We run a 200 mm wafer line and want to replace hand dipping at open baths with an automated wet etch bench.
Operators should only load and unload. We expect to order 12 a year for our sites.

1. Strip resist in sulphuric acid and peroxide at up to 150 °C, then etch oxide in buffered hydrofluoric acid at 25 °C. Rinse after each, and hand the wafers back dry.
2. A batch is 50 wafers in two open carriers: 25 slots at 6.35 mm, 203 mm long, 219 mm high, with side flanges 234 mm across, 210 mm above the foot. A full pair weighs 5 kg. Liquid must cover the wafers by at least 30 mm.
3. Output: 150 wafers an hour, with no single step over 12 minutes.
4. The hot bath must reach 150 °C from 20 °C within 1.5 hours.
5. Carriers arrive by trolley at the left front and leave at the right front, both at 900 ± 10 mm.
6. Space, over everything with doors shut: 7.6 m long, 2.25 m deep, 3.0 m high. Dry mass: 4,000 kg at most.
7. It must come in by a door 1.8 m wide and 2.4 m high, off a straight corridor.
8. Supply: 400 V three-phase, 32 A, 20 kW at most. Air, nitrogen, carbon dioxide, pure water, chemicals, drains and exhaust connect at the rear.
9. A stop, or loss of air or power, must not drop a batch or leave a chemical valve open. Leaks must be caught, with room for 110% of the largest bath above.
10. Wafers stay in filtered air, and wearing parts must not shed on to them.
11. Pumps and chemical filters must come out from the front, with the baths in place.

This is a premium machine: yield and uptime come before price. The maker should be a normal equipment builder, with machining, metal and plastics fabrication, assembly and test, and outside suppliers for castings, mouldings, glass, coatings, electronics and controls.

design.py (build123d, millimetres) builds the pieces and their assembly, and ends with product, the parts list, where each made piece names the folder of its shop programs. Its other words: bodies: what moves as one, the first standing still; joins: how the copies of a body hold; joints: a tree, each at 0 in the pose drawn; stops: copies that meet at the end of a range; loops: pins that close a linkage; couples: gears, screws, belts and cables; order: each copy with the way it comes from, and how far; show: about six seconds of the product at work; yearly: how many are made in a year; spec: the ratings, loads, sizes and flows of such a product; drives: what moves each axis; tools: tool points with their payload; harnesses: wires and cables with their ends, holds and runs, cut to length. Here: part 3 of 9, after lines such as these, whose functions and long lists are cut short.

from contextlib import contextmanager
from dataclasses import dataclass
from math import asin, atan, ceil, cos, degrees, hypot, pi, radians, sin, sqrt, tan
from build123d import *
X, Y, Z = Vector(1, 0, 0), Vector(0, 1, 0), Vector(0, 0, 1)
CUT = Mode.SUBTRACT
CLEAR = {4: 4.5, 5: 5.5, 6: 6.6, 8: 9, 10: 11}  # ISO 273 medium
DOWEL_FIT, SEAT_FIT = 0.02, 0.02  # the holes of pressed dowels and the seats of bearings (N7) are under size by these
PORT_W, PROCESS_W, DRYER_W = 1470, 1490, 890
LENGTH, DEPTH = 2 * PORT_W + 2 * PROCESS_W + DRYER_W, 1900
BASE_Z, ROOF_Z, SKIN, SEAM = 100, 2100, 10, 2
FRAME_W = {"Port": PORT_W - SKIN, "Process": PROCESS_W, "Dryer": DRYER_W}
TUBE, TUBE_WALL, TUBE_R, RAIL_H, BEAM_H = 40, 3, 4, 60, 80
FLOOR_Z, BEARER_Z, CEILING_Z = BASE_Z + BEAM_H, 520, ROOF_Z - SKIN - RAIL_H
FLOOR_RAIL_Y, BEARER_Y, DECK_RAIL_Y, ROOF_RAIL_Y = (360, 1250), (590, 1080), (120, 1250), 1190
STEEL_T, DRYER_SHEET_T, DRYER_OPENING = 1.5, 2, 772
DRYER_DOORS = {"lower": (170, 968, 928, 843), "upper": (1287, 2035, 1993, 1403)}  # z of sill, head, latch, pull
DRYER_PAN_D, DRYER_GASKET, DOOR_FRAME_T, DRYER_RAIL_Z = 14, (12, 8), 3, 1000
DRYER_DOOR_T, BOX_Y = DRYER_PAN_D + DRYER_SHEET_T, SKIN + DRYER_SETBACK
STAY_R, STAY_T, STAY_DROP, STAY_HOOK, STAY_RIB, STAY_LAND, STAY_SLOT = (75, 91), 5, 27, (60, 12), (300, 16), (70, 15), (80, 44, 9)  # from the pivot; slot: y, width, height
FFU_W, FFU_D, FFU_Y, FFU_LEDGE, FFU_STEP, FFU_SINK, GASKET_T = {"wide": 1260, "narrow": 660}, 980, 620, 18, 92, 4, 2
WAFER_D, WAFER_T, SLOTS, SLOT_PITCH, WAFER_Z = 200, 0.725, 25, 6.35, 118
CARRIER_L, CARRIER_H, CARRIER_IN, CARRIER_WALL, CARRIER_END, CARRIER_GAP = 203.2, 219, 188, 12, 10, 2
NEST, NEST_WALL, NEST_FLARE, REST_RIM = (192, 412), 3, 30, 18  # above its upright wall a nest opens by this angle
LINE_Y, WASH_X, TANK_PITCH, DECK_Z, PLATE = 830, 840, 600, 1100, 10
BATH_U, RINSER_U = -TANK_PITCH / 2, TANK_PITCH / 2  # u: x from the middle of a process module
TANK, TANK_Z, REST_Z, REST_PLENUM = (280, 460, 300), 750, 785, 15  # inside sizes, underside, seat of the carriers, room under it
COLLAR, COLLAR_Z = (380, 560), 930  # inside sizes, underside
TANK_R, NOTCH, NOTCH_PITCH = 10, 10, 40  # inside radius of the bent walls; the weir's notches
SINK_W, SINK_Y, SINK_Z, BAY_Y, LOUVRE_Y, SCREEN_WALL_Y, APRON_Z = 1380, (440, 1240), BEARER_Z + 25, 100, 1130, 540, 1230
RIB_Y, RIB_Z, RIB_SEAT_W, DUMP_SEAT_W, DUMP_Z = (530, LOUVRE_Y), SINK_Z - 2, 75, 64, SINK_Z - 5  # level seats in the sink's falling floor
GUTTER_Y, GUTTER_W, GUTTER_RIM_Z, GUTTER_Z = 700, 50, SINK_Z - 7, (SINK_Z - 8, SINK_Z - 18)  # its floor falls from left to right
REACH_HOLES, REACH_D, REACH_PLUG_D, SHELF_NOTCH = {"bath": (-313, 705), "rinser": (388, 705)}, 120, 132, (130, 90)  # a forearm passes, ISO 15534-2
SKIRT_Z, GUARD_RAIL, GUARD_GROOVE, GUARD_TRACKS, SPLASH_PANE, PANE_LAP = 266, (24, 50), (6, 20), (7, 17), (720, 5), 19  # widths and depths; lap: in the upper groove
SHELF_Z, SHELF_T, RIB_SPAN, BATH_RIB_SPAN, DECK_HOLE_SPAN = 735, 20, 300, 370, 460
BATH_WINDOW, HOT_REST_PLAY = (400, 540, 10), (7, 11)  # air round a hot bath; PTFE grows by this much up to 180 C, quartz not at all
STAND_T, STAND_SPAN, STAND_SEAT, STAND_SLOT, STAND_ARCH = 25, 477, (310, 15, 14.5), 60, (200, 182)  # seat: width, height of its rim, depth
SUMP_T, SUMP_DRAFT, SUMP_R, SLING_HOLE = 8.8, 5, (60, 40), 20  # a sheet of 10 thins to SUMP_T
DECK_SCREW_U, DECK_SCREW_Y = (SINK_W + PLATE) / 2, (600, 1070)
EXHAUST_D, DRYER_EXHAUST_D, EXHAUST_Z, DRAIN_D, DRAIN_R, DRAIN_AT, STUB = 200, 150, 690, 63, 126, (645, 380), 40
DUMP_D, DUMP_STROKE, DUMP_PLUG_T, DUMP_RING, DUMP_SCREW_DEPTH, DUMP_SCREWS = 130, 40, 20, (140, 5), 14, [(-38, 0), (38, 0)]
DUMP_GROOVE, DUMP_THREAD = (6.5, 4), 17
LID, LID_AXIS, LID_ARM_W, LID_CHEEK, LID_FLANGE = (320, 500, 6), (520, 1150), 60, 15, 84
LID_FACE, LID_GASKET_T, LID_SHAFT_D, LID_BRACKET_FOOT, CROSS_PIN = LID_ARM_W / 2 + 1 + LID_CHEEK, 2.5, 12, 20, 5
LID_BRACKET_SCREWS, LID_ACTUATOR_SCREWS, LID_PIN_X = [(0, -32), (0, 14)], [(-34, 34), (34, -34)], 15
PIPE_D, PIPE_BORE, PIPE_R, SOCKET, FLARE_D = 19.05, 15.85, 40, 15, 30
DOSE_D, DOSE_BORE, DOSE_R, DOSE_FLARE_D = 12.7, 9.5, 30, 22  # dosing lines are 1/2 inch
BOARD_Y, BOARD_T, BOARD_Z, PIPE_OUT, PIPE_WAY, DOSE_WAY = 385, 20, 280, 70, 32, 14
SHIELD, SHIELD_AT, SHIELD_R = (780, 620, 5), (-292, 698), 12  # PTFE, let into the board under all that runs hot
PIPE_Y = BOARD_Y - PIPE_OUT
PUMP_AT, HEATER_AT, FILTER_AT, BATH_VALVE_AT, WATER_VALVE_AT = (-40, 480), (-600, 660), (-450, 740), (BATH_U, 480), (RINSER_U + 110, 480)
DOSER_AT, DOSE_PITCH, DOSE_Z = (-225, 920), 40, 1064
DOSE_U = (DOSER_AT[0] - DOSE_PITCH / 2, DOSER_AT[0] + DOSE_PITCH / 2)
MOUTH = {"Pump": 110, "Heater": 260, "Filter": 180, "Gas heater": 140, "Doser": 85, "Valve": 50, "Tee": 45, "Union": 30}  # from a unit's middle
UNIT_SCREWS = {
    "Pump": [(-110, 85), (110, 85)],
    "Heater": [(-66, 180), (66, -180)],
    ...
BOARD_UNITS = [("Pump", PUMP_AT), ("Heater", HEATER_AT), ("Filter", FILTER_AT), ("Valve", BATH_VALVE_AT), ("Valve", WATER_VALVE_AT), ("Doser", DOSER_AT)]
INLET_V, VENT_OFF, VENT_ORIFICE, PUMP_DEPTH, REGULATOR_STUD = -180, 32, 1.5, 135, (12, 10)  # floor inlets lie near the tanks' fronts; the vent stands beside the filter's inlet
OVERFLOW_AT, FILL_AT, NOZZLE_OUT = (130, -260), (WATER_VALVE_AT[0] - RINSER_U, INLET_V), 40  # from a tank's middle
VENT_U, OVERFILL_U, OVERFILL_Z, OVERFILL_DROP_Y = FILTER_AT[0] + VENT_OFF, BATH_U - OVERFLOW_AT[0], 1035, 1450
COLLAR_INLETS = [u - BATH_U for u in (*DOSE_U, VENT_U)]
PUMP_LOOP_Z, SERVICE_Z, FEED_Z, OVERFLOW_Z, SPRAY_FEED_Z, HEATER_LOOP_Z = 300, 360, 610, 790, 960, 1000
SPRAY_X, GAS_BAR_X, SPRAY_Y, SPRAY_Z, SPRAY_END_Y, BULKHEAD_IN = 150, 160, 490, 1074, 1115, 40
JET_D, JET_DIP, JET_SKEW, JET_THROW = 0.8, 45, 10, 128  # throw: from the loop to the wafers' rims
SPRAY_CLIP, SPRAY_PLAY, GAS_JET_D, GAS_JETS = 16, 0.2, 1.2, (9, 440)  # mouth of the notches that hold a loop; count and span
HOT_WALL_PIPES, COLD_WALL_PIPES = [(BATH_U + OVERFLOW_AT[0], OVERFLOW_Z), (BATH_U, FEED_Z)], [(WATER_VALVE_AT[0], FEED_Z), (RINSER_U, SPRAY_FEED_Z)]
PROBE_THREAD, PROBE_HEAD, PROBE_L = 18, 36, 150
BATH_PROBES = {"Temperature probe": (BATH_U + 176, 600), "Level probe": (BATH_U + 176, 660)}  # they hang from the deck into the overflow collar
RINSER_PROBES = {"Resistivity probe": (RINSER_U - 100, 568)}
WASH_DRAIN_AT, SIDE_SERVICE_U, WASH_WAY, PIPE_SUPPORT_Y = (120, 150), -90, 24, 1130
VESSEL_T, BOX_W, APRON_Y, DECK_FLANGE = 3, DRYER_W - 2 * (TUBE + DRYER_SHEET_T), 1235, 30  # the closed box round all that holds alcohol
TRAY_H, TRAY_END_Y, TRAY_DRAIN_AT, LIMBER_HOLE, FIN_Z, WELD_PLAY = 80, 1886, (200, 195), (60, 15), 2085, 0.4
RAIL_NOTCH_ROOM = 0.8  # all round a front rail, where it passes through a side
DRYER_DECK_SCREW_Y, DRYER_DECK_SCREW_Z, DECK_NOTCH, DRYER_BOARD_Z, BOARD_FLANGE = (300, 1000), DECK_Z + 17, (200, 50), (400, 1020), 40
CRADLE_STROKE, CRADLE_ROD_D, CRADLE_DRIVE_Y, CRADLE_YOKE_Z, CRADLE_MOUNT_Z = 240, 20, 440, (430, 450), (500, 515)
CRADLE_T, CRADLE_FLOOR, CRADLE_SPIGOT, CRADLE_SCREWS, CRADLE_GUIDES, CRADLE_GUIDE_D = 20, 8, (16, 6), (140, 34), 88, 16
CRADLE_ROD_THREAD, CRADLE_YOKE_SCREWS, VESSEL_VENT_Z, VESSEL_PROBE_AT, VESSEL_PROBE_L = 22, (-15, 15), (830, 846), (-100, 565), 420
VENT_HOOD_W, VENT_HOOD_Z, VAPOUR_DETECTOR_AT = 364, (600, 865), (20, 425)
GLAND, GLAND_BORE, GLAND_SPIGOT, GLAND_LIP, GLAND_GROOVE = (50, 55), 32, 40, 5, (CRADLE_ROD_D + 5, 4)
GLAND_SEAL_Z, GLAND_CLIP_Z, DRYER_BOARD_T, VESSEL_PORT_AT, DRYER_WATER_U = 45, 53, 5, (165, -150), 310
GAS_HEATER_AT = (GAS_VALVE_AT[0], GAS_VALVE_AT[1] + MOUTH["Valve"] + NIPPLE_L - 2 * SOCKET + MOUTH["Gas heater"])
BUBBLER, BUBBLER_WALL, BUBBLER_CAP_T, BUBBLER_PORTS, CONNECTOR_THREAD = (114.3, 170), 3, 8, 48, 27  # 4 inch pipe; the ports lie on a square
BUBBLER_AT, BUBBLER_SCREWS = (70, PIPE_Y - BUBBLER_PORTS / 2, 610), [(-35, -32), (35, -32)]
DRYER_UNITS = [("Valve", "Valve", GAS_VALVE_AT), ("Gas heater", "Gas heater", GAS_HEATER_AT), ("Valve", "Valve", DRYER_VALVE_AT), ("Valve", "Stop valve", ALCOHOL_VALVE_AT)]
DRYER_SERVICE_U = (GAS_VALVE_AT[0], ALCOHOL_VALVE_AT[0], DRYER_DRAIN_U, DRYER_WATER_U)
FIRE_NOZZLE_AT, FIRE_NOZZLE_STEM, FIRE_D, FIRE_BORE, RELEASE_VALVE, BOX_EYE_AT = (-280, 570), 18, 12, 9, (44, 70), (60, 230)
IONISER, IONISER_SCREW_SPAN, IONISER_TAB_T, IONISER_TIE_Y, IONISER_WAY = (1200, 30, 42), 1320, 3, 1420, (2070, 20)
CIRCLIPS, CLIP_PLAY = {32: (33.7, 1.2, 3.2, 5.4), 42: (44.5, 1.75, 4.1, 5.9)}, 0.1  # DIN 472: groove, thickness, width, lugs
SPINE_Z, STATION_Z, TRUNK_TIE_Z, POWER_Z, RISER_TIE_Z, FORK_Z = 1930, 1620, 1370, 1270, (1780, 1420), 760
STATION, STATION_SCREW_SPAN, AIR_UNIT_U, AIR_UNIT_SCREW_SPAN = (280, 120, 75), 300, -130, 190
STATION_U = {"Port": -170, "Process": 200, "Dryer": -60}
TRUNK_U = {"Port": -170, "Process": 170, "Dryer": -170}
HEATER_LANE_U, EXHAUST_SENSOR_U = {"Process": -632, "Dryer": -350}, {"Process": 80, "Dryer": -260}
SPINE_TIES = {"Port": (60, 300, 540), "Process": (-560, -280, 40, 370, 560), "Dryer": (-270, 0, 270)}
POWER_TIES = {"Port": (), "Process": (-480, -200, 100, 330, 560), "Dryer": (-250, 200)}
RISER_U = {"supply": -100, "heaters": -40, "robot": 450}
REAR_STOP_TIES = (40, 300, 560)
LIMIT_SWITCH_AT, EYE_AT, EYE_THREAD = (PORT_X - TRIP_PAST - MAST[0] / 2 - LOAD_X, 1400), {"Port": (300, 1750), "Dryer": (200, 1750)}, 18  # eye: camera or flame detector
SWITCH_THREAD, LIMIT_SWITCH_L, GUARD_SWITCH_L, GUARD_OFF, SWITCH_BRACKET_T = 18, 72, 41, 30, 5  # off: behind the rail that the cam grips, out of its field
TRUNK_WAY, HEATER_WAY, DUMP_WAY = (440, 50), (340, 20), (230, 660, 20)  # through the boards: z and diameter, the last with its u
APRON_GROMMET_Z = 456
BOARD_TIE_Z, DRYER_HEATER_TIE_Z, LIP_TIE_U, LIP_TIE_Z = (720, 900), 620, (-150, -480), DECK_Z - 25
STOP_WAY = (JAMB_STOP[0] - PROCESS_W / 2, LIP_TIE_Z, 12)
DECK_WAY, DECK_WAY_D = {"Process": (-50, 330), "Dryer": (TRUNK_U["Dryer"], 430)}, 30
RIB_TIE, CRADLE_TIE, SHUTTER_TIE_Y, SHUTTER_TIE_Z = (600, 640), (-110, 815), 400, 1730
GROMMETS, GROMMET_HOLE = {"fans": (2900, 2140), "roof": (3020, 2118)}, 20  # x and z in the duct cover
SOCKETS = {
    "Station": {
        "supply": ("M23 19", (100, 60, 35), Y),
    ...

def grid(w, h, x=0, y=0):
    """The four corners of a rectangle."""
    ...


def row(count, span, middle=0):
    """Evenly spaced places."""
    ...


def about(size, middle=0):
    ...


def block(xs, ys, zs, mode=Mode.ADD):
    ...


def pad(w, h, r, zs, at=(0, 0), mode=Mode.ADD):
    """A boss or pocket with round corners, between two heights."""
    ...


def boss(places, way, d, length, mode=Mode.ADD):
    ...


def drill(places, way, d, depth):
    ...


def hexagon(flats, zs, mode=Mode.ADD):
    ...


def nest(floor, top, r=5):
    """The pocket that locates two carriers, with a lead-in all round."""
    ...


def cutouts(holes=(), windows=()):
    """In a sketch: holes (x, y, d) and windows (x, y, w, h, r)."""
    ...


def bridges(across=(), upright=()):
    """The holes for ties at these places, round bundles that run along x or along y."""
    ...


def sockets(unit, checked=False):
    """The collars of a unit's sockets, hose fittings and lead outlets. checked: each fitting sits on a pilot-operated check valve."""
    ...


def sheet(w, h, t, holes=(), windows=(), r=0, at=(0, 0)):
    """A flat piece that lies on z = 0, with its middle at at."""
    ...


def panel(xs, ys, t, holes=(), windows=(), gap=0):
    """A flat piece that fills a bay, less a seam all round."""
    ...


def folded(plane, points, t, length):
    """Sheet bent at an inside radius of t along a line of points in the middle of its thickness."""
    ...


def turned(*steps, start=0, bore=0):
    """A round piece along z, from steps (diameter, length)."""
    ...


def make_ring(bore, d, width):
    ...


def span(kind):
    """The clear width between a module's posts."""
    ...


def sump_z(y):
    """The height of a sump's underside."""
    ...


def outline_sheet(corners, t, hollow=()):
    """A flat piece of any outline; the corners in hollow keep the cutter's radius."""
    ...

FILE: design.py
def make_louvre_panel():
    slots = [(u, z, 180, 12, 5) for tank in (BATH_U, RINSER_U) for u in about(210, tank) for z in row(3, 60, DECK_Z + 60)]
    return panel(about(SINK_W), (DECK_Z - PLATE, APRON_Z - PLATE), PLATE, windows=slots)


def make_apron_cap():
    return panel(about(SINK_W), (LOUVRE_Y, SINK_Y[1]), PLATE)


def make_shelf_rib():
    """It bridges the floor's gutter; its slots keep a bath's stands upright."""
    slots = [(y, SHELF_Z, STAND_T + 1, 2 * STAND_SLOT, 4) for y in about(STAND_SPAN, LINE_Y)]
    return panel(RIB_Y, (RIB_Z, SHELF_Z), PLATE, bridges([RIB_TIE]), slots)


def tank_outside(play=0):
    return TANK[0] + 2 * PLATE + play, TANK[1] + 2 * PLATE + play


def make_tank_shelf():
    holes = [(RINSER_U, LINE_Y, 220), (RINSER_U + FILL_AT[0], LINE_Y + FILL_AT[1], 40)]
    notches = [(u, SINK_Y[0] + PLATE, SHELF_NOTCH[0], 2 * SHELF_NOTCH[1], 20) for u, _ in REACH_HOLES.values()]
    with BuildPart() as shelf:
        add(panel(about(SINK_W), (SINK_Y[0] + PLATE, LOUVRE_Y), SHELF_T, holes, [(BATH_U, LINE_Y, *BATH_WINDOW), *notches]))
        pad(*tank_outside(1), 5, (TANK_Z - SHELF_Z, SHELF_T), (RINSER_U, LINE_Y), CUT)
    return shelf.part


def make_bath_stand():
    """It carries one end of a hot bath down to the sink's floor, over a bearer; pipe and spills pass through its arch."""
    (wide, rim, deep), foot, ear = STAND_SEAT, (BATH_RIB_SPAN - PLATE) / 2 - 1, BATH_RIB_SPAN / 2 + PLATE
    half = [(foot, RIB_Z), (foot, SHELF_Z - STAND_SLOT + PLATE), (ear, SHELF_Z - STAND_SLOT + PLATE), (ear, TANK_Z + rim)]
    with BuildPart() as stand:
        add(outline_sheet([*half, *[(-u, z) for u, z in half[::-1]]], STAND_T, [(side * foot, half[1][1]) for side in (-1, 1)]))
        pad(STAND_ARCH[0], 2 * STAND_ARCH[1], 30, (0, STAND_T), (0, RIB_Z), CUT)
        pad(wide, 2 * rim, 5, (STAND_T - deep, STAND_T), (0, TANK_Z + rim), CUT)
    return stand.part


def make_guard_rail():
    """The splash panes slide in its grooves. One carries the deck's edge; the other lies upside down over the sump, and drains into it."""
    (wide, high), (groove, deep), top = GUARD_RAIL, GUARD_GROOVE, DECK_Z - PLATE
    with BuildPart() as rail:
        block(about(SINK_W), (0, wide), (-high, 0))
        for y in GUARD_TRACKS:
            block(about(SINK_W), about(groove, y), (-high, deep - high), CUT)
            drill([(u, y, 0) for u in row(3, SINK_W - 140)], -Z, groove - 1, high)
        for u, z, d in [*bridges([(u, LIP_TIE_Z) for u in LIP_TIE_U]), STOP_WAY]:
            drill([(u, 0, z - top)], Y, d, wide)
    return rail.part


def make_splash_pane():
    """Two overlap in front of the plumbing, and slide past each other for service."""
    (w, t), h = SPLASH_PANE, DECK_Z - PLATE - SKIRT_Z - 2 * GUARD_RAIL[1] + GUARD_GROOVE[1] + PANE_LAP
    with BuildPart() as pane:
        add(panel(about(w), (0, h), t))
        for u in about(w / 2):
            pad(24, 120, 8, (t / 2, t), (u, 0.75 * h), CUT)  # finger grips
    return pane.part


def deck_opening(u=0, y=0):
    return (u, y, TANK[0] + 10, TANK[1] + 10, 8)


def wet_deck(side, probes):
    """One half of a process module's deck: side -1 lies round the bath, 1 round the rinser."""
    narrow, wide, neck, back, tank = SINK_W / 2 - 1, (PROCESS_W - SEAM) / 2, SCREEN_WALL_Y + 12, LOUVRE_Y - 6, side * TANK_PITCH / 2
    corners = [(side * u, y) for u, y in ((SEAM / 2, BAY_Y), (narrow, BAY_Y), (narrow, neck), (wide, neck), (wide, back), (SEAM / 2, back))]
    with BuildPart() as deck:
        add(outline_sheet(corners[::side], PLATE, corners[2:3]))
        pad(*deck_opening()[2:], (0, PLATE), (tank, LINE_Y), CUT)
        drill([(u, y, 0) for u in about(DECK_HOLE_SPAN, tank) for y in row(12, 440, LINE_Y)], Z, 16, PLATE)  # spill and exhaust holes
        drill([(side * DECK_SCREW_U, y, 0) for y in DECK_SCREW_Y], Z, CLEAR[5], PLATE)
        drill([(*at, 0) for at in probes.values()], Z, PROBE_THREAD, PLATE)
        if side < 0:
            drill([(tank + u, LID_AXIS[0] + v, 0) for u, v in LID_BRACKET_SCREWS], Z, 5, PLATE)
            drill([(*DECK_WAY["Process"], 0)], Z, DECK_WAY_D, PLATE)
    return deck.part


def make_bath_deck():
    return wet_deck(-1, BATH_PROBES)


def make_rinser_deck():
    return wet_deck(1, RINSER_PROBES)


def board_screws():
    return [(at[0] + u, at[1] + v) for unit, at in BOARD_UNITS for u, v in UNIT_SCREWS[unit]]


def trunk_ways(kind):
    """Where a module's trunk passes through its board, and is tied to it."""
    return [(TRUNK_U[kind], *TRUNK_WAY), *bridges(upright=[(TRUNK_U[kind], z) for z in BOARD_TIE_Z])]


def make_plumbing_board():
    holes = [(*at, PIPE_WAY) for at in HOT_WALL_PIPES + COLD_WALL_PIPES] + [(at[0], SERVICE_Z, PIPE_WAY) for at in (BATH_VALVE_AT, WATER_VALVE_AT)]
    holes += [(u, z, DOSE_WAY) for u in DOSE_U for z in (SERVICE_Z, DOSE_Z)] + [(*at, 6) for at in board_screws()]
    holes += [*trunk_ways("Process"), (HEATER_LANE_U["Process"], *HEATER_WAY), DUMP_WAY, (VENT_U, DOSE_Z, PIPE_WAY)]
    holes += [(*REACH_HOLES["bath"], REACH_D), (*REACH_HOLES["rinser"], REACH_PLUG_D + 8)]
    with BuildPart() as board:
        add(panel(about(SINK_W), (BOARD_Z, DECK_Z - PLATE), BOARD_T, holes))
        pad(SHIELD[0] + 4, SHIELD[1] + 4, SHIELD_R, (BOARD_T - SHIELD[2], BOARD_T), SHIELD_AT, CUT)
    return board.part


def make_heat_shield():
    """Its screw holes are wide, so that it can grow."""
    holes = [(*at, PIPE_WAY) for at in HOT_WALL_PIPES] + [(u, z, 9) for u, z in board_screws() if abs(u - SHIELD_AT[0]) < SHIELD[0] / 2]
    return sheet(*SHIELD, [*holes, (*REACH_HOLES["bath"], REACH_D)], r=SHIELD_R, at=SHIELD_AT)


def make_drain_pipe():
    """DN50; its mouth is the lowest place of the sink."""
    z = DRAIN_AT[1]
    return bent([(0, GUTTER_Y, GUTTER_Z[1]), (0, GUTTER_Y, z), (0, DEPTH + STUB, z)], DRAIN_D, DRAIN_R, DRAIN_D - 6)


def liner(kind):
    """Closes the robot's aisle off from the rear chase, and carries the module's station and the cable lanes."""
    holes = [(u, STATION_Z, 5) for u in about(STATION_SCREW_SPAN, STATION_U[kind])]
    holes += bridges([(u, SPINE_Z) for u in SPINE_TIES[kind]] + [(u, POWER_Z) for u in POWER_TIES[kind]], [(TRUNK_U[kind], TRUNK_TIE_Z)])
    if kind == "Process":
        holes += [(u, STATION_Z, 5) for u in about(AIR_UNIT_SCREW_SPAN, AIR_UNIT_U)] + bridges(upright=[(u, z) for u in RISER_U.values() for z in RISER_TIE_Z])
    else:
        holes += [(*EYE_AT[kind], EYE_THREAD)]
    if kind == "Port":
        holes += [(*LIMIT_SWITCH_AT, SWITCH_THREAD), (STATION_U[kind], *IONISER_WAY), *bridges([(u, TRUNK_TIE_Z) for u in REAR_STOP_TIES])]
    corners = [(u, ROOF_Z, 2 * TUBE + SEAM, 2 * (ROOF_Z - CEILING_Z) + SEAM, 5) for u in about(FRAME_W[kind])]  # round the top crosses
    return panel(about(FRAME_W[kind] - SEAM), (APRON_Z, ROOF_Z - SKIN - 1), PLATE, holes, corners)


def make_port_liner():
    return liner("Port")


def make_process_liner():
    return liner("Process")


def make_dryer_liner():
    return liner("Dryer")


# ---------------------------------------------------------------- overflow tanks


def quartz_weir(width):
    """A wall of the inner tank; the acid leaves by a row of holes under its rim."""
    return panel(about(width), (0, TANK[2]), PLATE, [(x, TANK[2] - 15, 5) for x in row(width // NOTCH_PITCH, width - 60)])


def closed_wall(inside, zs):
    """One strip, bent hot round a form and welded shut at the back."""
    pad(inside[0] + 2 * PLATE, inside[1] + 2 * PLATE, TANK_R + PLATE, zs)
    pad(*inside[:2], TANK_R, zs, mode=CUT)


def tank_floor(inside, holes):
    return sheet(inside[0] + 2 * PLATE, inside[1] + 2 * PLATE, PLATE, holes, r=TANK_R + PLATE)


def collar_floor(outlet):
    return sheet(*COLLAR, PLATE, [(*OVERFLOW_AT, outlet)], [(0, 0, *tank_outside(), TANK_R + PLATE)], TANK_R)


def collar_wall(width, holes=()):
    return panel(about(width), (COLLAR_Z, DECK_Z - PLATE), PLATE, holes)


def spray_wall(zs):
    """The spray loop clips into two notches of the front, and lies on a ledge of the back."""
    with BuildPart() as wall:
        closed_wall(COLLAR, zs)
        with BuildSketch(Plane.XZ.offset(COLLAR[1] / 2)):
            with Locations(*[(x, SPRAY_Z) for x in about(2 * SPRAY_X)]):
                Circle(PIPE_D / 2)
                Rectangle(SPRAY_CLIP, 2 * PIPE_D, align=(Align.CENTER, Align.MIN))
        extrude(amount=PLATE, mode=CUT)
        block(about(2 * SPRAY_X), (0, COLLAR[1]), (SPRAY_Z - PIPE_D / 2, zs[1]), CUT)
    return wall.part


def make_quartz_floor():
    return sheet(*tank_outside(), PLATE, [(0, INLET_V, PIPE_D)])


def make_quartz_side():
    return quartz_weir(TANK[1])


def make_quartz_end():
    return quartz_weir(tank_outside()[0])


def make_quartz_collar_floor():
    """The collar's floor is fused from four strips; the front one takes the pump's nozzle, the rear one the standpipe."""
    return panel(about(COLLAR[0]), (-COLLAR[1] / 2, -tank_outside()[1] / 2), PLATE, [(*OVERFLOW_AT, PIPE_D)])


def make_quartz_side_strip():
    return panel((tank_outside()[0] / 2, COLLAR[0] / 2), about(tank_outside()[1]), PLATE)


def make_quartz_collar_side():
    return collar_wall(COLLAR[1])


def make_quartz_collar_end():
    """The dosing lines and the filter's vent enter by its holes."""
    return collar_wall(COLLAR[0] + 2 * PLATE, [(u, DOSE_Z, DOSE_WAY) for u in COLLAR_INLETS])


def make_quartz_collar_back():
    return collar_wall(COLLAR[0] + 2 * PLATE)


def make_quartz_standpipe():
    """An overfilled bath runs off by it, below every hole of the collar."""
    return make_ring(PIPE_BORE, PIPE_D, NOZZLE_OUT + OVERFILL_Z - COLLAR_Z)


def make_quartz_nozzle():
    return make_ring(PIPE_BORE, PIPE_D, NOZZLE_OUT + PLATE)


def make_etch_floor():
    return tank_floor(TANK, [(0, INLET_V, PIPE_D)])


def make_etch_weir():
    with BuildPart() as wall:
        closed_wall(TANK, (0, TANK[2]))
        for plane, width in zip((Plane.XZ, Plane.YZ), TANK):
            with BuildSketch(plane):
                with Locations((0, TANK[2])), GridLocations(NOTCH_PITCH, 0, width // (2 * NOTCH_PITCH) * 2, 1):
                    Polygon((0, -NOTCH), (NOTCH, 0), (-NOTCH, 0), align=None)
            extrude(amount=TANK[1], both=True, mode=CUT)
    return wall.part


def make_etch_collar_floor():
    return collar_floor(PIPE_D)


def make_etch_collar():
    """The dosing lines and the filter's vent enter by the front holes; the rear ones spill an overfill of this cold bath into the sink."""
    with BuildPart() as wall:
        closed_wall(COLLAR, (COLLAR_Z, DECK_Z - PLATE))
        drill([(u, -COLLAR[1], DOSE_Z) for u in COLLAR_INLETS], Y, DOSE_WAY, 2 * COLLAR[1])
    return wall.part


def make_etch_nozzle():
    return make_quartz_nozzle()


def make_rinser_floor():
    return tank_floor(TANK, [(0, 0, DUMP_D), (*FILL_AT, PIPE_D)])


def make_rinser_weir():
    return make_etch_weir()


def make_rinser_collar_floor():
    return collar_floor(30)  # the overflow falls into the sink


def make_rinser_collar():
    return spray_wall((COLLAR_Z, DECK_Z - PLATE))


def make_rinser_nozzle():
    return make_quartz_nozzle()


def carrier_rest(play):
    """Locates the carriers, and spreads the flow from the floor inlet under them."""
    seat, w, length = REST_Z - TANK_Z - PLATE, TANK[0] - play[0], TANK[1] - play[1]
    with BuildPart() as rest:
        add(sheet(w, length, seat + REST_RIM, windows=[(0, y, 170, 14, 6) for y in row(10, 315)], r=10))
        nest(seat, seat + REST_RIM)
        pad(w - 28, length - 28, 10, (0, REST_PLENUM), mode=CUT)
    return rest.part


def make_carrier_rest():
    return carrier_rest((2, 2))


def make_hot_carrier_rest():
    return carrier_rest(HOT_REST_PLAY)


def make_dump_cylinder():
    with BuildPart() as case:
        add(sheet(96, 60, 10, [(*at, CLEAR[6]) for at in DUMP_SCREWS], r=8))
        add(turned((56, 135)))
        drill([(0, 0, 60)], Z, 32, DUMP_STROKE + 15)
        drill([(0, 0, 60)], Z, 12, 75)
        sockets("Dump cylinder", checked=True)
    return case.part


def make_dump_rod():
    return turned((32, 15), (12, TANK_Z - DUMP_PLUG_T + 10 - DUMP_Z - 75 - DUMP_STROKE), start=60 + DUMP_STROKE)


def make_dump_plug():
    bore, (width, depth) = DUMP_RING[0], DUMP_GROOVE
    with BuildPart() as plug:
        add(turned((165, DUMP_PLUG_T), start=-DUMP_PLUG_T))
        add(turned((bore + 2 * width, depth), start=-depth, bore=bore), mode=CUT)
        drill([(0, 0, -DUMP_PLUG_T)], Z, 12, DUMP_THREAD)
    return plug.part


def make_dump_seal():
    with BuildPart() as ring:
        Torus(sum(DUMP_RING) / 2, DUMP_RING[1] / 2)
    return ring.part


def make_wash_floor():
    return tank_floor(COLLAR, [(*WASH_DRAIN_AT, PIPE_D)])


def make_wash_wall():
    return spray_wall((BEARER_Z + PLATE, DECK_Z))


# ---------------------------------------------------------------- powered lids, about their axis


def make_lid():
    return sheet(*LID, r=10)


def make_lid_gasket():
    return sheet(*LID[:2], LID_GASKET_T, windows=[deck_opening()], r=10)  # sponge, which the shut lid squeezes by a fifth


def make_lid_arm():
    seat, hub = DECK_Z + GASKET_T + LID[2] - LID_AXIS[1], 18
    with BuildPart() as arm:
        with BuildSketch(Plane.YZ) as outline:
            Polygon((0, -hub), (55, -hub), (75, seat), (300, seat), (300, seat + 10), (30, hub), (0, hub), align=None)
            fillet([outline.vertices().sort_by_distance(corner)[0] for corner in ((55, -hub, 0), (30, hub, 0))], 14)
            Circle(hub)
            Circle((LID_SHAFT_D - DOWEL_FIT) / 2, mode=CUT)
        extrude(amount=LID_ARM_W / 2, both=True)
        drill([(LID_PIN_X, 0, -hub)], Z, CROSS_PIN - DOWEL_FIT, 2 * hub)
    return arm.part


def make_lid_bracket():
    foot = DECK_Z - LID_AXIS[1]
    with BuildPart() as bracket:
        block(about(2 * LID_FACE), about(LID_FLANGE), (foot, LID_FLANGE / 2))
        block(about(LID_ARM_W + 2), about(LID_FLANGE), (foot + LID_BRACKET_FOOT, LID_FLANGE / 2), CUT)
        drill([(-LID_FACE, 0, 0)], X, LID_SHAFT_D + 0.2, 2 * LID_FACE)
        drill([(LID_FACE, *at) for at in LID_ACTUATOR_SCREWS], -X, 6, LID_CHEEK + 3)
        drill([(*at, foot) for at in LID_BRACKET_SCREWS], Z, CLEAR[5], LID_BRACKET_FOOT)
    return bracket.part


def make_lid_actuator():
    with BuildPart() as case:
        add(sheet(LID_FLANGE, LID_FLANGE, 8, [(*at, CLEAR[6]) for at in LID_ACTUATOR_SCREWS], r=6))
        add(turned((78, 80), (40, 20)))
        drill([(0, 0, 0)], Z, 12, 40)
        sockets("Lid actuator", checked=True)
    return case.part


def make_lid_actuator_shaft():
    with BuildPart() as shaft:
        add(turned((LID_SHAFT_D, LID_FACE + 40), start=-LID_FACE))
        drill([(0, -LID_SHAFT_D / 2, LID_PIN_X - LID_FACE)], Y, CROSS_PIN + DOWEL_FIT, LID_SHAFT_D)
    return shaft.part


# ---------------------------------------------------------------- plumbing


def bent(points, d, radius, bore=0):
    """Rod or tube through corner points."""
    with BuildPart() as piece:
        with BuildLine() as path:
            FilletPolyline(*points, radius=radius)
        with BuildSketch(Plane(points[0], z_dir=Vector(points[1]) - Vector(points[0]))):
            Circle(d / 2)
            if bore:
                Circle(bore / 2, mode=CUT)
        sweep(path=path.wire())
    return piece.part


def pipe(*points):
    return bent(points, PIPE_D, PIPE_R, PIPE_BORE)

def port(unit, at, way):
    """Where a pipe ends in a unit on the board."""
    return tuple(Vector(at[0], PIPE_Y, at[1]) + way * (MOUTH[unit] - SOCKET))


def under_nozzle(z):
    """Where a pipe ends in the union under a floor at z."""
    return z - NOZZLE_OUT - 2 * (MOUTH["Union"] - SOCKET)


def make_overflow_pipe():
    u, y = BATH_U + OVERFLOW_AT[0], LINE_Y + OVERFLOW_AT[1]
    return pipe((u, y, under_nozzle(COLLAR_Z)), (u, y, OVERFLOW_Z), (u, PIPE_Y, OVERFLOW_Z), (PUMP_AT[0], PIPE_Y, OVERFLOW_Z), port("Pump", PUMP_AT, Z))


def make_pump_pipe():
    return pipe(port("Pump", PUMP_AT, -Z), (PUMP_AT[0], PIPE_Y, PUMP_LOOP_Z), (HEATER_AT[0], PIPE_Y, PUMP_LOOP_Z), port("Heater", HEATER_AT, -Z))


def make_heater_pipe():
    return pipe(port("Heater", HEATER_AT, Z), (HEATER_AT[0], PIPE_Y, HEATER_LOOP_Z), (FILTER_AT[0], PIPE_Y, HEATER_LOOP_Z), port("Filter", FILTER_AT, Z))


def make_filter_pipe():
    return pipe(port("Filter", FILTER_AT, -Z), (FILTER_AT[0], PIPE_Y, BATH_VALVE_AT[1]), port("Valve", BATH_VALVE_AT, -X))


def make_bath_feed_pipe():
    """From a valve's upper port to the floor inlet of an acid or rinse bath."""
    y = LINE_Y + INLET_V
    return pipe(port("Valve", (0, BATH_VALVE_AT[1]), Z), (0, PIPE_Y, FEED_Z), (0, y, FEED_Z), (0, y, under_nozzle(TANK_Z)))


def make_vent_pipe():
    """From the filter's inlet side back to the collar, with no valve in it: neither gas nor swelling acid can be shut in."""
    return bent([port("Filter", (VENT_U, FILTER_AT[1]), Z), (VENT_U, PIPE_Y, DOSE_Z), (VENT_U, LINE_Y - COLLAR[1] / 2 + PLATE, DOSE_Z)], DOSE_D, DOSE_R, DOSE_BORE)


def make_overfill_pipe():
    """From the hot bath's standpipe to the rear wall."""
    y = LINE_Y - OVERFLOW_AT[1]
    corners = [(y, under_nozzle(COLLAR_Z)), (y, OVERFLOW_Z), (OVERFILL_DROP_Y, OVERFLOW_Z), (OVERFILL_DROP_Y, SERVICE_Z), (DEPTH - BULKHEAD_IN + SOCKET, SERVICE_Z)]
    return pipe(*[(OVERFILL_U, *corner) for corner in corners])


def make_spray_feed_pipe():
    u, tee = RINSER_U, SPRAY_Z - MOUTH["Tee"] + SOCKET
    return pipe(port("Valve", WATER_VALVE_AT, -X), (u, PIPE_Y, WATER_VALVE_AT[1]), (u, PIPE_Y, SPRAY_FEED_Z), (u, SPRAY_Y, SPRAY_FEED_Z), (u, SPRAY_Y, tee))


def make_service_pipe():
    """From a valve's lower port to the rear wall."""
    return pipe(port("Valve", (0, BATH_VALVE_AT[1]), -Z), (0, PIPE_Y, SERVICE_Z), (0, DEPTH - BULKHEAD_IN + SOCKET, SERVICE_Z))


def make_side_service_pipe():
    """From a valve's side port to the rear wall."""
    u, z = SIDE_SERVICE_U, BATH_VALVE_AT[1]
    return pipe(port("Valve", (0, z), -X), (u, PIPE_Y, z), (u, PIPE_Y, SERVICE_Z), (u, DEPTH - BULKHEAD_IN + SOCKET, SERVICE_Z))


def doser_port(way):
    return (0, PIPE_Y, DOSER_AT[1] + way * (MOUTH["Doser"] - SOCKET))


def make_chemical_pipe():
    """From the rear wall up to one channel of the doser."""
    return bent([doser_port(-1), (0, PIPE_Y, SERVICE_Z), (0, DEPTH - BULKHEAD_IN + SOCKET, SERVICE_Z)], DOSE_D, DOSE_R, DOSE_BORE)


def make_dosing_pipe():
    """From the doser into the bath's collar."""
    return bent([doser_port(1), (0, PIPE_Y, DOSE_Z), (0, LINE_Y - COLLAR[1] / 2 + PLATE, DOSE_Z)], DOSE_D, DOSE_R, DOSE_BORE)


def make_wash_feed_pipe():
    return pipe(port("Valve", (0, BATH_VALVE_AT[1]), Z), (0, PIPE_Y, FEED_Z), (0, SPRAY_Y, FEED_Z), (0, SPRAY_Y, SPRAY_Z - MOUTH["Tee"] + SOCKET))


def make_wash_drain_pipe():
    y = LINE_Y + WASH_DRAIN_AT[1]
    return pipe((0, y, under_nozzle(BEARER_Z)), (0, y, SERVICE_Z), (0, DEPTH - BULKHEAD_IN + SOCKET, SERVICE_Z))


def make_wash_valve_board():
    holes = [(u, SERVICE_Z, WASH_WAY) for u in (SIDE_SERVICE_U, 0)] + [(u, BATH_VALVE_AT[1] + v, 6) for u, v in UNIT_SCREWS["Valve"]]
    return panel(about(250), (sump_z(BOARD_Y) + SUMP_T, FEED_Z - 50), BOARD_T, holes)


def spray_leg(side, x):
    """From the tee along one side of a tank."""
    return [(side * (MOUTH["Tee"] - SOCKET), 0, 0), (side * x, 0, 0), (side * x, SPRAY_END_Y - SPRAY_Y, 0)]


def make_spray_loop():
    """Each gap between wafers takes a jet from either side; one slants against the wafer before it, the other against the one behind."""
    gaps = [y for middle in about(CARRIER_L + CARRIER_GAP, LINE_Y - SPRAY_Y) for y in row(SLOTS + 1, SLOTS * SLOT_PITCH, middle)]
    with BuildPart() as loop:
        add(pipe(*spray_leg(-1, SPRAY_X), *spray_leg(1, SPRAY_X)[::-1]))
        for side in (-1, 1):
            aim = Vector(-side * cos(radians(JET_DIP)), side * tan(radians(JET_SKEW)), -sin(radians(JET_DIP)))
            drill([(side * SPRAY_X, y - JET_THROW * aim.Y, 0) for y in gaps], aim.normalized(), JET_D, PIPE_D)
    return loop.part


def make_spray_bar():
    """The dryer's jets are level, so that one bar serves either side."""
    with BuildPart() as bar:
        add(pipe(*spray_leg(1, GAS_BAR_X)))
        drill([(GAS_BAR_X, y, 0) for y in row(*GAS_JETS, LINE_Y - SPRAY_Y)], -X, GAS_JET_D, PIPE_D)
    return bar.part


def make_spray_plug():
    """Its head keeps the bar in the vessel's wall."""
    with BuildPart() as plug:
        add(turned((PIPE_BORE, 10), (24, 3), start=-10))
        chamfer(plug.edges().group_by(Axis.Z)[0], 1)
    return plug.part


def flare_ports(middle, ways, mouth):
    """Necks with flare nuts, open to each other."""
    for way in ways:
        boss([middle], way, FLARE_D - 6, mouth)
        boss([Vector(middle) + way * mouth], -way, FLARE_D, 18)
    for way in ways:
        drill([middle], way, PIPE_BORE - (0 if way.Z else 1), mouth)
        drill([Vector(middle) + way * mouth], -way, PIPE_D, SOCKET)


def unit_feet(unit):
    for u, v in UNIT_SCREWS[unit]:
        block((0, u + 10 * u / abs(u)), (0, v + 10 * v / abs(v)), (0, 8))
    drill([(*at, 0) for at in UNIT_SCREWS[unit]], Z, CLEAR[6], 8)


def make_union():
    with BuildPart() as union:
        flare_ports((0, 0, 0), (Z, -Z), MOUTH["Union"])
    return union.part


def make_tee():
    with BuildPart() as tee:
        Box(26, 26, 26)
        flare_ports((0, 0, 0), (X, -X, -Z), MOUTH["Tee"])
    return tee.part


def bulkhead_union(thread_d, tube, bore):
    with BuildPart() as union:
        add(turned((thread_d, 2 * BULKHEAD_IN), start=-BULKHEAD_IN))
        hexagon(thread_d + 6, (0, 10))
        drill([(0, 0, -BULKHEAD_IN)], Z, bore, 2 * BULKHEAD_IN)
        for way in (Z, -Z):
            drill([way * BULKHEAD_IN], -way, tube, SOCKET)
    return union.part


def make_bulkhead_union():
    return bulkhead_union(FLARE_D, PIPE_D, PIPE_BORE)


def make_chemical_union():
    return bulkhead_union(DOSE_FLARE_D, DOSE_D, DOSE_BORE)


def make_doser():
    """Two channels, each a flowmeter below a diaphragm valve."""
    mouth, channels = MOUTH["Doser"], about(DOSE_PITCH)
    with BuildPart() as doser:
        unit_feet("Doser")
        block(about(2 * DOSE_PITCH), about(2 * mouth - 50), (0, 90))
        boss([(u, 30, 90) for u in channels], Z, 36, 40)  # air actuators
        block(about(2 * DOSE_PITCH - 8), (-54, 0), (90, 115))  # meter heads
        for way in (Y, -Y):
            ends = [(u, way.Y * mouth, PIPE_OUT) for u in channels]
            boss(ends, -way, DOSE_FLARE_D - 4, 25)
            boss(ends, -way, DOSE_FLARE_D, 18)
            drill(ends, -way, DOSE_BORE, mouth)
            drill(ends, -way, DOSE_D, SOCKET)
        sockets("Doser")
    return doser.part


def make_flow_cell():
    """It clips over a pipe that runs along x."""
    with BuildPart() as cell:
        pad(80, 40, 4, (-16, 32))
        drill([(-40, 0, 0)], X, PIPE_D, 80)
        block(about(80), about(PIPE_D - 1), (-16, 0), CUT)
        sockets("Flow cell")
    return cell.part


def probe(d, length):
    """It screws into a deck, whose top is z = 0."""
    with BuildPart() as body:
        add(turned((d, length - 12), (PROBE_THREAD, 12), (16, PROBE_HEAD), start=-length))
        fillet(body.edges().group_by(Axis.Z)[0], d / 4)
        hexagon(22, (0, 9))
        sockets("Level probe")
    return body.part


def make_temperature_probe():
    return probe(6, PROBE_L)


def make_level_probe():
    return probe(12, PROBE_L)


def make_resistivity_probe():
    return probe(14, PROBE_L + 6)


def make_vessel_probe():
    return probe(12, VESSEL_PROBE_L)


def make_leak_sensor():
    """Liquid creeps under its prism."""
    with BuildPart() as sensor:
        pad(40, 30, 6, (0, 14))
        block(about(20), about(30), (0, 1), CUT)
        sockets("Leak sensor")
    return sensor.part


def make_pump():
    with BuildPart() as pump:
        unit_feet("Pump")
        block(about(70), about(150), (0, PUMP_DEPTH))  # check valves and air shuttle
        boss([(-115, 0, PIPE_OUT)], X, 112, 230)  # bellows chambers
        for x in (-130, 115):
            block((x, x + 15), about(130), (0, PUMP_DEPTH))  # air heads
        flare_ports((0, 0, PIPE_OUT), (Y, -Y), MOUTH["Pump"])
        drill([(0, 0, PUMP_DEPTH)], -Z, *REGULATOR_STUD)
    return pump.part


def make_pump_regulator():
    """It screws into the pump's air inlet. The bellows work one to one, so that its 0.2 MPa is the most that the acid sees."""
    with BuildPart() as regulator:
        add(turned(REGULATOR_STUD, start=-REGULATOR_STUD[1]))
        hexagon(17, (0, 6))
        pad(40, 40, 4, (6, 46))
        boss([(0, 20, 26)], Y, 30, 45)  # locking knob
        boss([(0, 0, 46)], Z, 36, 12)  # gauge
        sockets("Pump regulator")
    return regulator.part


def inline_unit(unit, d):
    length = 2 * MOUTH[unit] - 70
    with BuildPart() as body:
        unit_feet(unit)
        block(about(40), about(length - 60), (0, PIPE_OUT))
        boss([(0, -length / 2, PIPE_OUT)], Y, d, length)
        boss([(0, length / 2, PIPE_OUT)], -Y, d + 10, 50)
        flare_ports((0, 0, PIPE_OUT), (Y, -Y), MOUTH[unit])
    return body.part


def make_heater():
    """Its terminal box stands off the hot body on a neck."""
    _, (_, foot, out), _ = SOCKETS["Heater"]["lead"]
    with BuildPart() as heater:
        add(inline_unit("Heater", 100))
        boss([(0, foot + 40, out)], -Z, 30, out - PIPE_OUT - 40)
        pad(104, 80, 4, about(50, out), (0, foot + 40))
        sockets("Heater")
    return heater.part


def make_filter():
    """Its vent bleeds the inlet side through an orifice."""
    vent, deep = Vector(VENT_OFF, MOUTH["Filter"], PIPE_OUT), 45
    with BuildPart() as housing:
        add(inline_unit("Filter", 90))
        boss([vent], -Y, DOSE_FLARE_D - 4, deep)
        boss([vent], -Y, DOSE_FLARE_D, 18)
        drill([vent], -Y, DOSE_BORE, deep + 3)
        drill([vent], -Y, DOSE_D, SOCKET)
        drill([vent + Vector(0, -deep, 2)], -X, VENT_ORIFICE, VENT_OFF)
    return housing.part


def valve(unit, ways):
    with BuildPart() as body:
        unit_feet("Valve")
        block(about(56), about(56), (0, 95))
        add(turned((54, 55), (14, 10), start=95))  # air actuator and position indicator
        flare_ports((0, 0, PIPE_OUT), ways, MOUTH["Valve"])
        sockets(unit)
    return body.part


def make_valve():
    return valve("Valve", (Y, -Y, -X))


def make_stop_valve():
    return valve("Stop valve", (Y, -Y))


# ---------------------------------------------------------------- dryer


def channel(plane, w, h, t, length):
    """A floor on z = 0 with both sides folded up."""
    folded(plane, [((t - w) / 2, h), ((t - w) / 2, t / 2), ((w - t) / 2, t / 2), ((w - t) / 2, h)], t, length)


def make_dryer_tray():
    """Door frame and end plate are welded across its ends: it holds 87 l up to the doorway's sill."""
    with BuildPart() as tray:
        channel(Plane.XZ, span("Dryer"), TRAY_H, DRYER_SHEET_T, TRAY_END_Y - BOX_Y)
    return tray.part


def make_tray_end():
    return panel(about(span("Dryer")), (FLOOR_Z, FLOOR_Z + TRAY_H), VESSEL_T, [(*TRAY_DRAIN_AT, PIPE_D + 0.25)])


def make_vessel_floor():
    return sheet(COLLAR[0] + 4 * VESSEL_T, COLLAR[1] + 4 * VESSEL_T, VESSEL_T, [(0, 0, GLAND_SPIGOT + 0.3), (*VESSEL_PORT_AT, PIPE_D + 0.25)])


def make_vessel_wall():
    """The front and one side."""
    (w, length), t, zs = COLLAR, VESSEL_T, (BEARER_Z + VESSEL_T, DECK_Z - VESSEL_T)
    with BuildPart() as wall:
        folded(Plane.XY.offset(sum(zs) / 2), [(-w / 2 - t, -(length + t) / 2), ((w + t) / 2, -(length + t) / 2), ((w + t) / 2, length / 2)], t, zs[1] - zs[0])
        drill([(x, -length / 2, SPRAY_Z + SPRAY_PLAY / 2) for x in about(2 * GAS_BAR_X)], -Y, PIPE_D + SPRAY_PLAY, t)
    return wall.part


def make_vessel_back():
    """The back and the other side. Vapour and hot gas leave by the slots above the water, into the vent hood."""
    with BuildPart() as wall:
        add(make_vessel_wall())
        with BuildSketch(Plane.XZ.offset(COLLAR[1] / 2)):
            with Locations(*[(x, z) for x in row(4, 264) for z in VESSEL_VENT_Z]):
                RectangleRounded(80, 8, 3.5)
        extrude(amount=VESSEL_T, mode=CUT)
    return wall.part


def make_vent_hood():
    """It joins the vessel's slots to the duct's mouth, so that their vapour never enters the box; the box's own air comes in under it."""
    with BuildPart() as hood:
        channel(Plane.XZ, VENT_HOOD_W, VENT_HOOD_Z[1] - VENT_HOOD_Z[0], DRYER_SHEET_T, APRON_Y - LINE_Y - COLLAR[1] / 2 - VESSEL_T)
    return hood.part


def make_vapour_detector():
    with BuildPart() as detector:
        add(turned((PROBE_THREAD, 12), (18, 9), (44, 61), start=-12))
        hexagon(22, (0, 9))
        boss([(0, 0, 40)], -Y, 26, 45)  # sintered head
        sockets("Vapour detector")
    return detector.part


def make_vessel_nozzle():
    return make_ring(PIPE_BORE, PIPE_D, NOZZLE_OUT + VESSEL_T)


def make_dryer_deck():
    """The box's lid, screwed between the sides; air comes in by its slots and by the notch round the fire panel."""
    holes = [(u, LID_AXIS[0] + v, 5) for u, v in LID_BRACKET_SCREWS] + [(*VESSEL_PROBE_AT, PROBE_THREAD), (*BOX_EYE_AT, EYE_THREAD), (*DECK_WAY["Dryer"], DECK_WAY_D)]
    windows = [deck_opening(0, LINE_Y), (0, BOX_Y, DECK_NOTCH[0], 2 * DECK_NOTCH[1], 5), *[(u, LINE_Y, 12, 400, 5) for u in about(480)]]
    with BuildPart() as deck:
        channel(Plane.XZ.offset(-(BOX_Y + APRON_Y) / 2), BOX_W, DECK_FLANGE, VESSEL_T, APRON_Y - BOX_Y - SEAM)
        for *at, d in holes:
            drill([(*at, 0)], Z, d, VESSEL_T)
        for u, y, *size in windows:
            pad(*size, (0, VESSEL_T), (u, y), CUT)
        drill([(-BOX_W / 2, y, DRYER_DECK_SCREW_Z - DECK_Z + VESSEL_T) for y in DRYER_DECK_SCREW_Y], X, CLEAR[4], BOX_W)
    return deck.part


def make_dryer_side():
    """It stands on the tray's rim; its front part rises to the top cross. Bearers, front rails and the stays' hooks pass through it."""
    foot, back, rim = FLOOR_Z + TRAY_H, APRON_Y + VESSEL_T, DECK_Z + DECK_FLANGE
    corners = [(BOX_Y, foot), (back, foot), (back, rim), (SCREEN_WALL_Y, rim), (SCREEN_WALL_Y, FIN_Z), (BOX_Y, FIN_Z)]
    windows = [(y, BEARER_Z - (RAIL_H + WELD_PLAY) / 2, TUBE + WELD_PLAY, RAIL_H + WELD_PLAY, TUBE_R - WELD_PLAY) for y in BEARER_Y]
    windows += [(BOX_Y, z, 2 * (TUBE + RAIL_NOTCH_ROOM), RAIL_H + 2 * RAIL_NOTCH_ROOM, 1) for z in (DRYER_RAIL_Z, CEILING_Z + RAIL_H / 2)]
    windows += [(STAY_SLOT[0], head - STAY_DROP + STAY_T / 2, *STAY_SLOT[1:], 1) for _, head, *_ in DRYER_DOORS.values()]
    with BuildPart() as side:
        add(outline_sheet(corners, DRYER_SHEET_T, corners[3:4]))
        for y, z, *size in windows:
            pad(*size, (0, DRYER_SHEET_T), (y, z), CUT)
        drill([(y, DRYER_DECK_SCREW_Z, 0) for y in DRYER_DECK_SCREW_Y], Z, 3.4, DRYER_SHEET_T)
    return side.part


def make_dryer_apron():
    """The box's back, down to the tray's floor; a spill runs on to the drain through the notch in its foot."""
    foot = FLOOR_Z + DRYER_SHEET_T
    holes = [(0, EXHAUST_Z, DRYER_EXHAUST_D), (EXHAUST_SENSOR_U["Dryer"], EXHAUST_Z, PROBE_THREAD), (*FIRE_NOZZLE_AT, DOSE_FLARE_D + 0.5)]
    holes += [(u, SERVICE_Z, ceil(PIPE_D)) for u in DRYER_SERVICE_U] + [(TRUNK_U["Dryer"], *TRUNK_WAY), (HEATER_LANE_U["Dryer"], APRON_GROMMET_Z, GROMMET_HOLE)]
    return sheet(BOX_W, APRON_Z - foot, VESSEL_T, holes, [(TRAY_DRAIN_AT[0], foot, LIMBER_HOLE[0], 2 * LIMBER_HOLE[1], 5)], DRYER_SHEET_T, (0, (foot + APRON_Z) / 2))


def make_gland_boss():
    """Its bush lies between the lip and a circlip."""
    groove, clip, *_ = CIRCLIPS[GLAND_BORE]
    with BuildPart() as socket:
        add(turned(GLAND, (GLAND_SPIGOT, VESSEL_T), bore=CRADLE_ROD_D + 4))
        drill([(0, 0, GLAND_LIP)], Z, GLAND_BORE, GLAND[1])
        drill([(0, 0, GLAND_CLIP_Z)], Z, groove, clip + CLIP_PLAY)
        chamfer(socket.edges().group_by(Axis.Z)[-1].sort_by(SortBy.RADIUS)[0], 1)
    return socket.part


def make_gland_bush():
    with BuildPart() as bush:
        add(turned((GLAND_BORE + 0.08, GLAND_CLIP_Z - GLAND_LIP), start=GLAND_LIP, bore=CRADLE_ROD_D + 0.2))
        chamfer(bush.edges().filter_by(GeomType.CIRCLE), 1)
        drill([(0, 0, GLAND_SEAL_Z - GLAND_GROOVE[1] / 2)], Z, *GLAND_GROOVE)
    return bush.part


def make_gland_seal():
    with BuildPart() as ring:
        Torus((CRADLE_ROD_D + 3) / 2, 1.5)
    return ring.part


def make_cradle():
    with BuildPart() as cradle:
        add(sheet(NEST[0] + 20, NEST[1] + 20, CRADLE_T, [(0, 0, CRADLE_SPIGOT[0] + 0.25)], [(0, y, 150, 160, 10) for y in about(220)], 10))
        nest(CRADLE_FLOOR, CRADLE_T, 5.5)
    return cradle.part


def make_cradle_rod():
    with BuildPart() as rod:
        add(turned((CRADLE_ROD_D, REST_Z - CRADLE_FLOOR - CRADLE_YOKE_Z[1]), CRADLE_SPIGOT))
        chamfer(rod.edges().group_by(Axis.Z)[0], 1.5)
        drill([(0, 0, 0)], Z, 8, CRADLE_ROD_THREAD)
    return rod.part


def cradle_yoke_screws():
    return [(0, CRADLE_DRIVE_Y - LINE_Y + y) for y in CRADLE_YOKE_SCREWS] + [(0, 0)]


def make_cradle_yoke():
    with BuildPart() as yoke:
        add(panel(about(50), (cradle_yoke_screws()[0][1] - 15, 20), CRADLE_YOKE_Z[1] - CRADLE_YOKE_Z[0], [(*at, CLEAR[8]) for at in cradle_yoke_screws()]))
        drill([(*at, 0) for at in cradle_yoke_screws()], Z, 15, 9)
    return yoke.part


def make_cradle_mount():
    """The cylinder's end plate passes through its window."""
    holes, window = [(*at, CLEAR[6]) for at in grid(*CRADLE_SCREWS)], (0, 0, CRADLE_GUIDES + 28, 52, 5)
    return panel(about(CRADLE_SCREWS[0] + 30), (BOARD_Y + DRYER_BOARD_T - CRADLE_DRIVE_Y, BEARER_Y[0] - TUBE / 2 - CRADLE_DRIVE_Y), CRADLE_MOUNT_Z[1] - CRADLE_MOUNT_Z[0], holes, [window])


def make_cradle_cylinder():
    with BuildPart() as case:
        pad(CRADLE_SCREWS[0] + 20, 54, 6, (0, 220))  # guide block
        pad(54, 54, 6, (220, 370))
        pad(56, 56, 4, (370, 500))  # stepper motor and brake
        drill([(0, 0, 0)], Z, 20, CRADLE_STROKE + 60)
        drill([(x, 0, 0) for x in about(CRADLE_GUIDES)], Z, CRADLE_GUIDE_D, 220)
        drill([(*at, 0) for at in grid(*CRADLE_SCREWS)], Z, 6, 14)
        sockets("Cradle cylinder")
    return case.part


def make_cradle_cylinder_rod():
    """The thrust rod and two guide rods, on one end plate."""
    out = CRADLE_MOUNT_Z[1] - CRADLE_YOKE_Z[1]
    with BuildPart() as rod:
        add(turned((20, out + CRADLE_STROKE + 60), start=-out))
        boss([(x, 0, -out) for x in about(CRADLE_GUIDES)], Z, CRADLE_GUIDE_D, out + CRADLE_STROKE + 220)
        pad(CRADLE_GUIDES + 24, 48, 4, (-out, 15 - out))
        drill([(0, y, -out) for y in CRADLE_YOKE_SCREWS], Z, 8, 15)
    return rod.part


def bubbler_port(name):
    """Where a line enters the bubbler's cap, about the bubbler's axis."""
    return dict(zip(("alcohol", "gas", "probe", "vapour"), grid(BUBBLER_PORTS, BUBBLER_PORTS)))[name]


def over_bubbler(name, z):
    return (BUBBLER_AT[0] + bubbler_port(name)[0], BUBBLER_AT[1] + bubbler_port(name)[1], z)


def make_dryer_board():
    """It spans from side to side, with a flange along its top; yoke, gland and union are reached under it."""
    holes = [(at[0] + u, at[1] + v, 6) for unit, _, at in DRYER_UNITS for u, v in UNIT_SCREWS[unit]]
    holes += [(BUBBLER_AT[0] + u, BUBBLER_AT[2] + v, 6) for u, v in BUBBLER_SCREWS] + [(*VAPOUR_DETECTOR_AT, PROBE_THREAD)]
    holes += [(u, SPRAY_FEED_Z, PIPE_WAY) for u in (GAS_HEATER_AT[0], over_bubbler("vapour", 0)[0])]
    holes += trunk_ways("Dryer") + bridges([CRADLE_TIE], [(HEATER_LANE_U["Dryer"], DRYER_HEATER_TIE_Z)])
    (foot, top), t = DRYER_BOARD_Z, DRYER_BOARD_T
    with BuildPart() as board:
        folded(Plane.YZ, [(foot, t / 2), (top - t / 2, t / 2), (top - t / 2, BOARD_FLANGE)], t, BOX_W)
        for *at, d in holes:
            drill([(*at, 0)], Z, d, t)
    return board.part


def make_bubbler_floor():
    """Closes the shell, whose foot is z = 0, and folds down against the board."""
    wall, t = BOARD_Y - BUBBLER_AT[1], VESSEL_T
    with BuildPart() as floor:
        folded(Plane.YZ, [(-BUBBLER[0] / 2 - 8, -t / 2), (wall - t / 2, -t / 2), (wall - t / 2, -50)], t, 130)
        drill([(u, wall, v) for u, v in BUBBLER_SCREWS], -Y, CLEAR[6], t)
    return floor.part


def make_bubbler_shell():
    return make_ring(BUBBLER[0] - 2 * BUBBLER_WALL, *BUBBLER)


def make_bubbler_cap():
    ports = [(*bubbler_port(name), CONNECTOR_THREAD) for name in ("alcohol", "gas", "vapour")] + [(*bubbler_port("probe"), PROBE_THREAD)]
    with BuildPart() as cap:
        with BuildSketch():
            Circle(BUBBLER[0] / 2)
            cutouts(ports)
        extrude(amount=BUBBLER_CAP_T)
    return cap.part
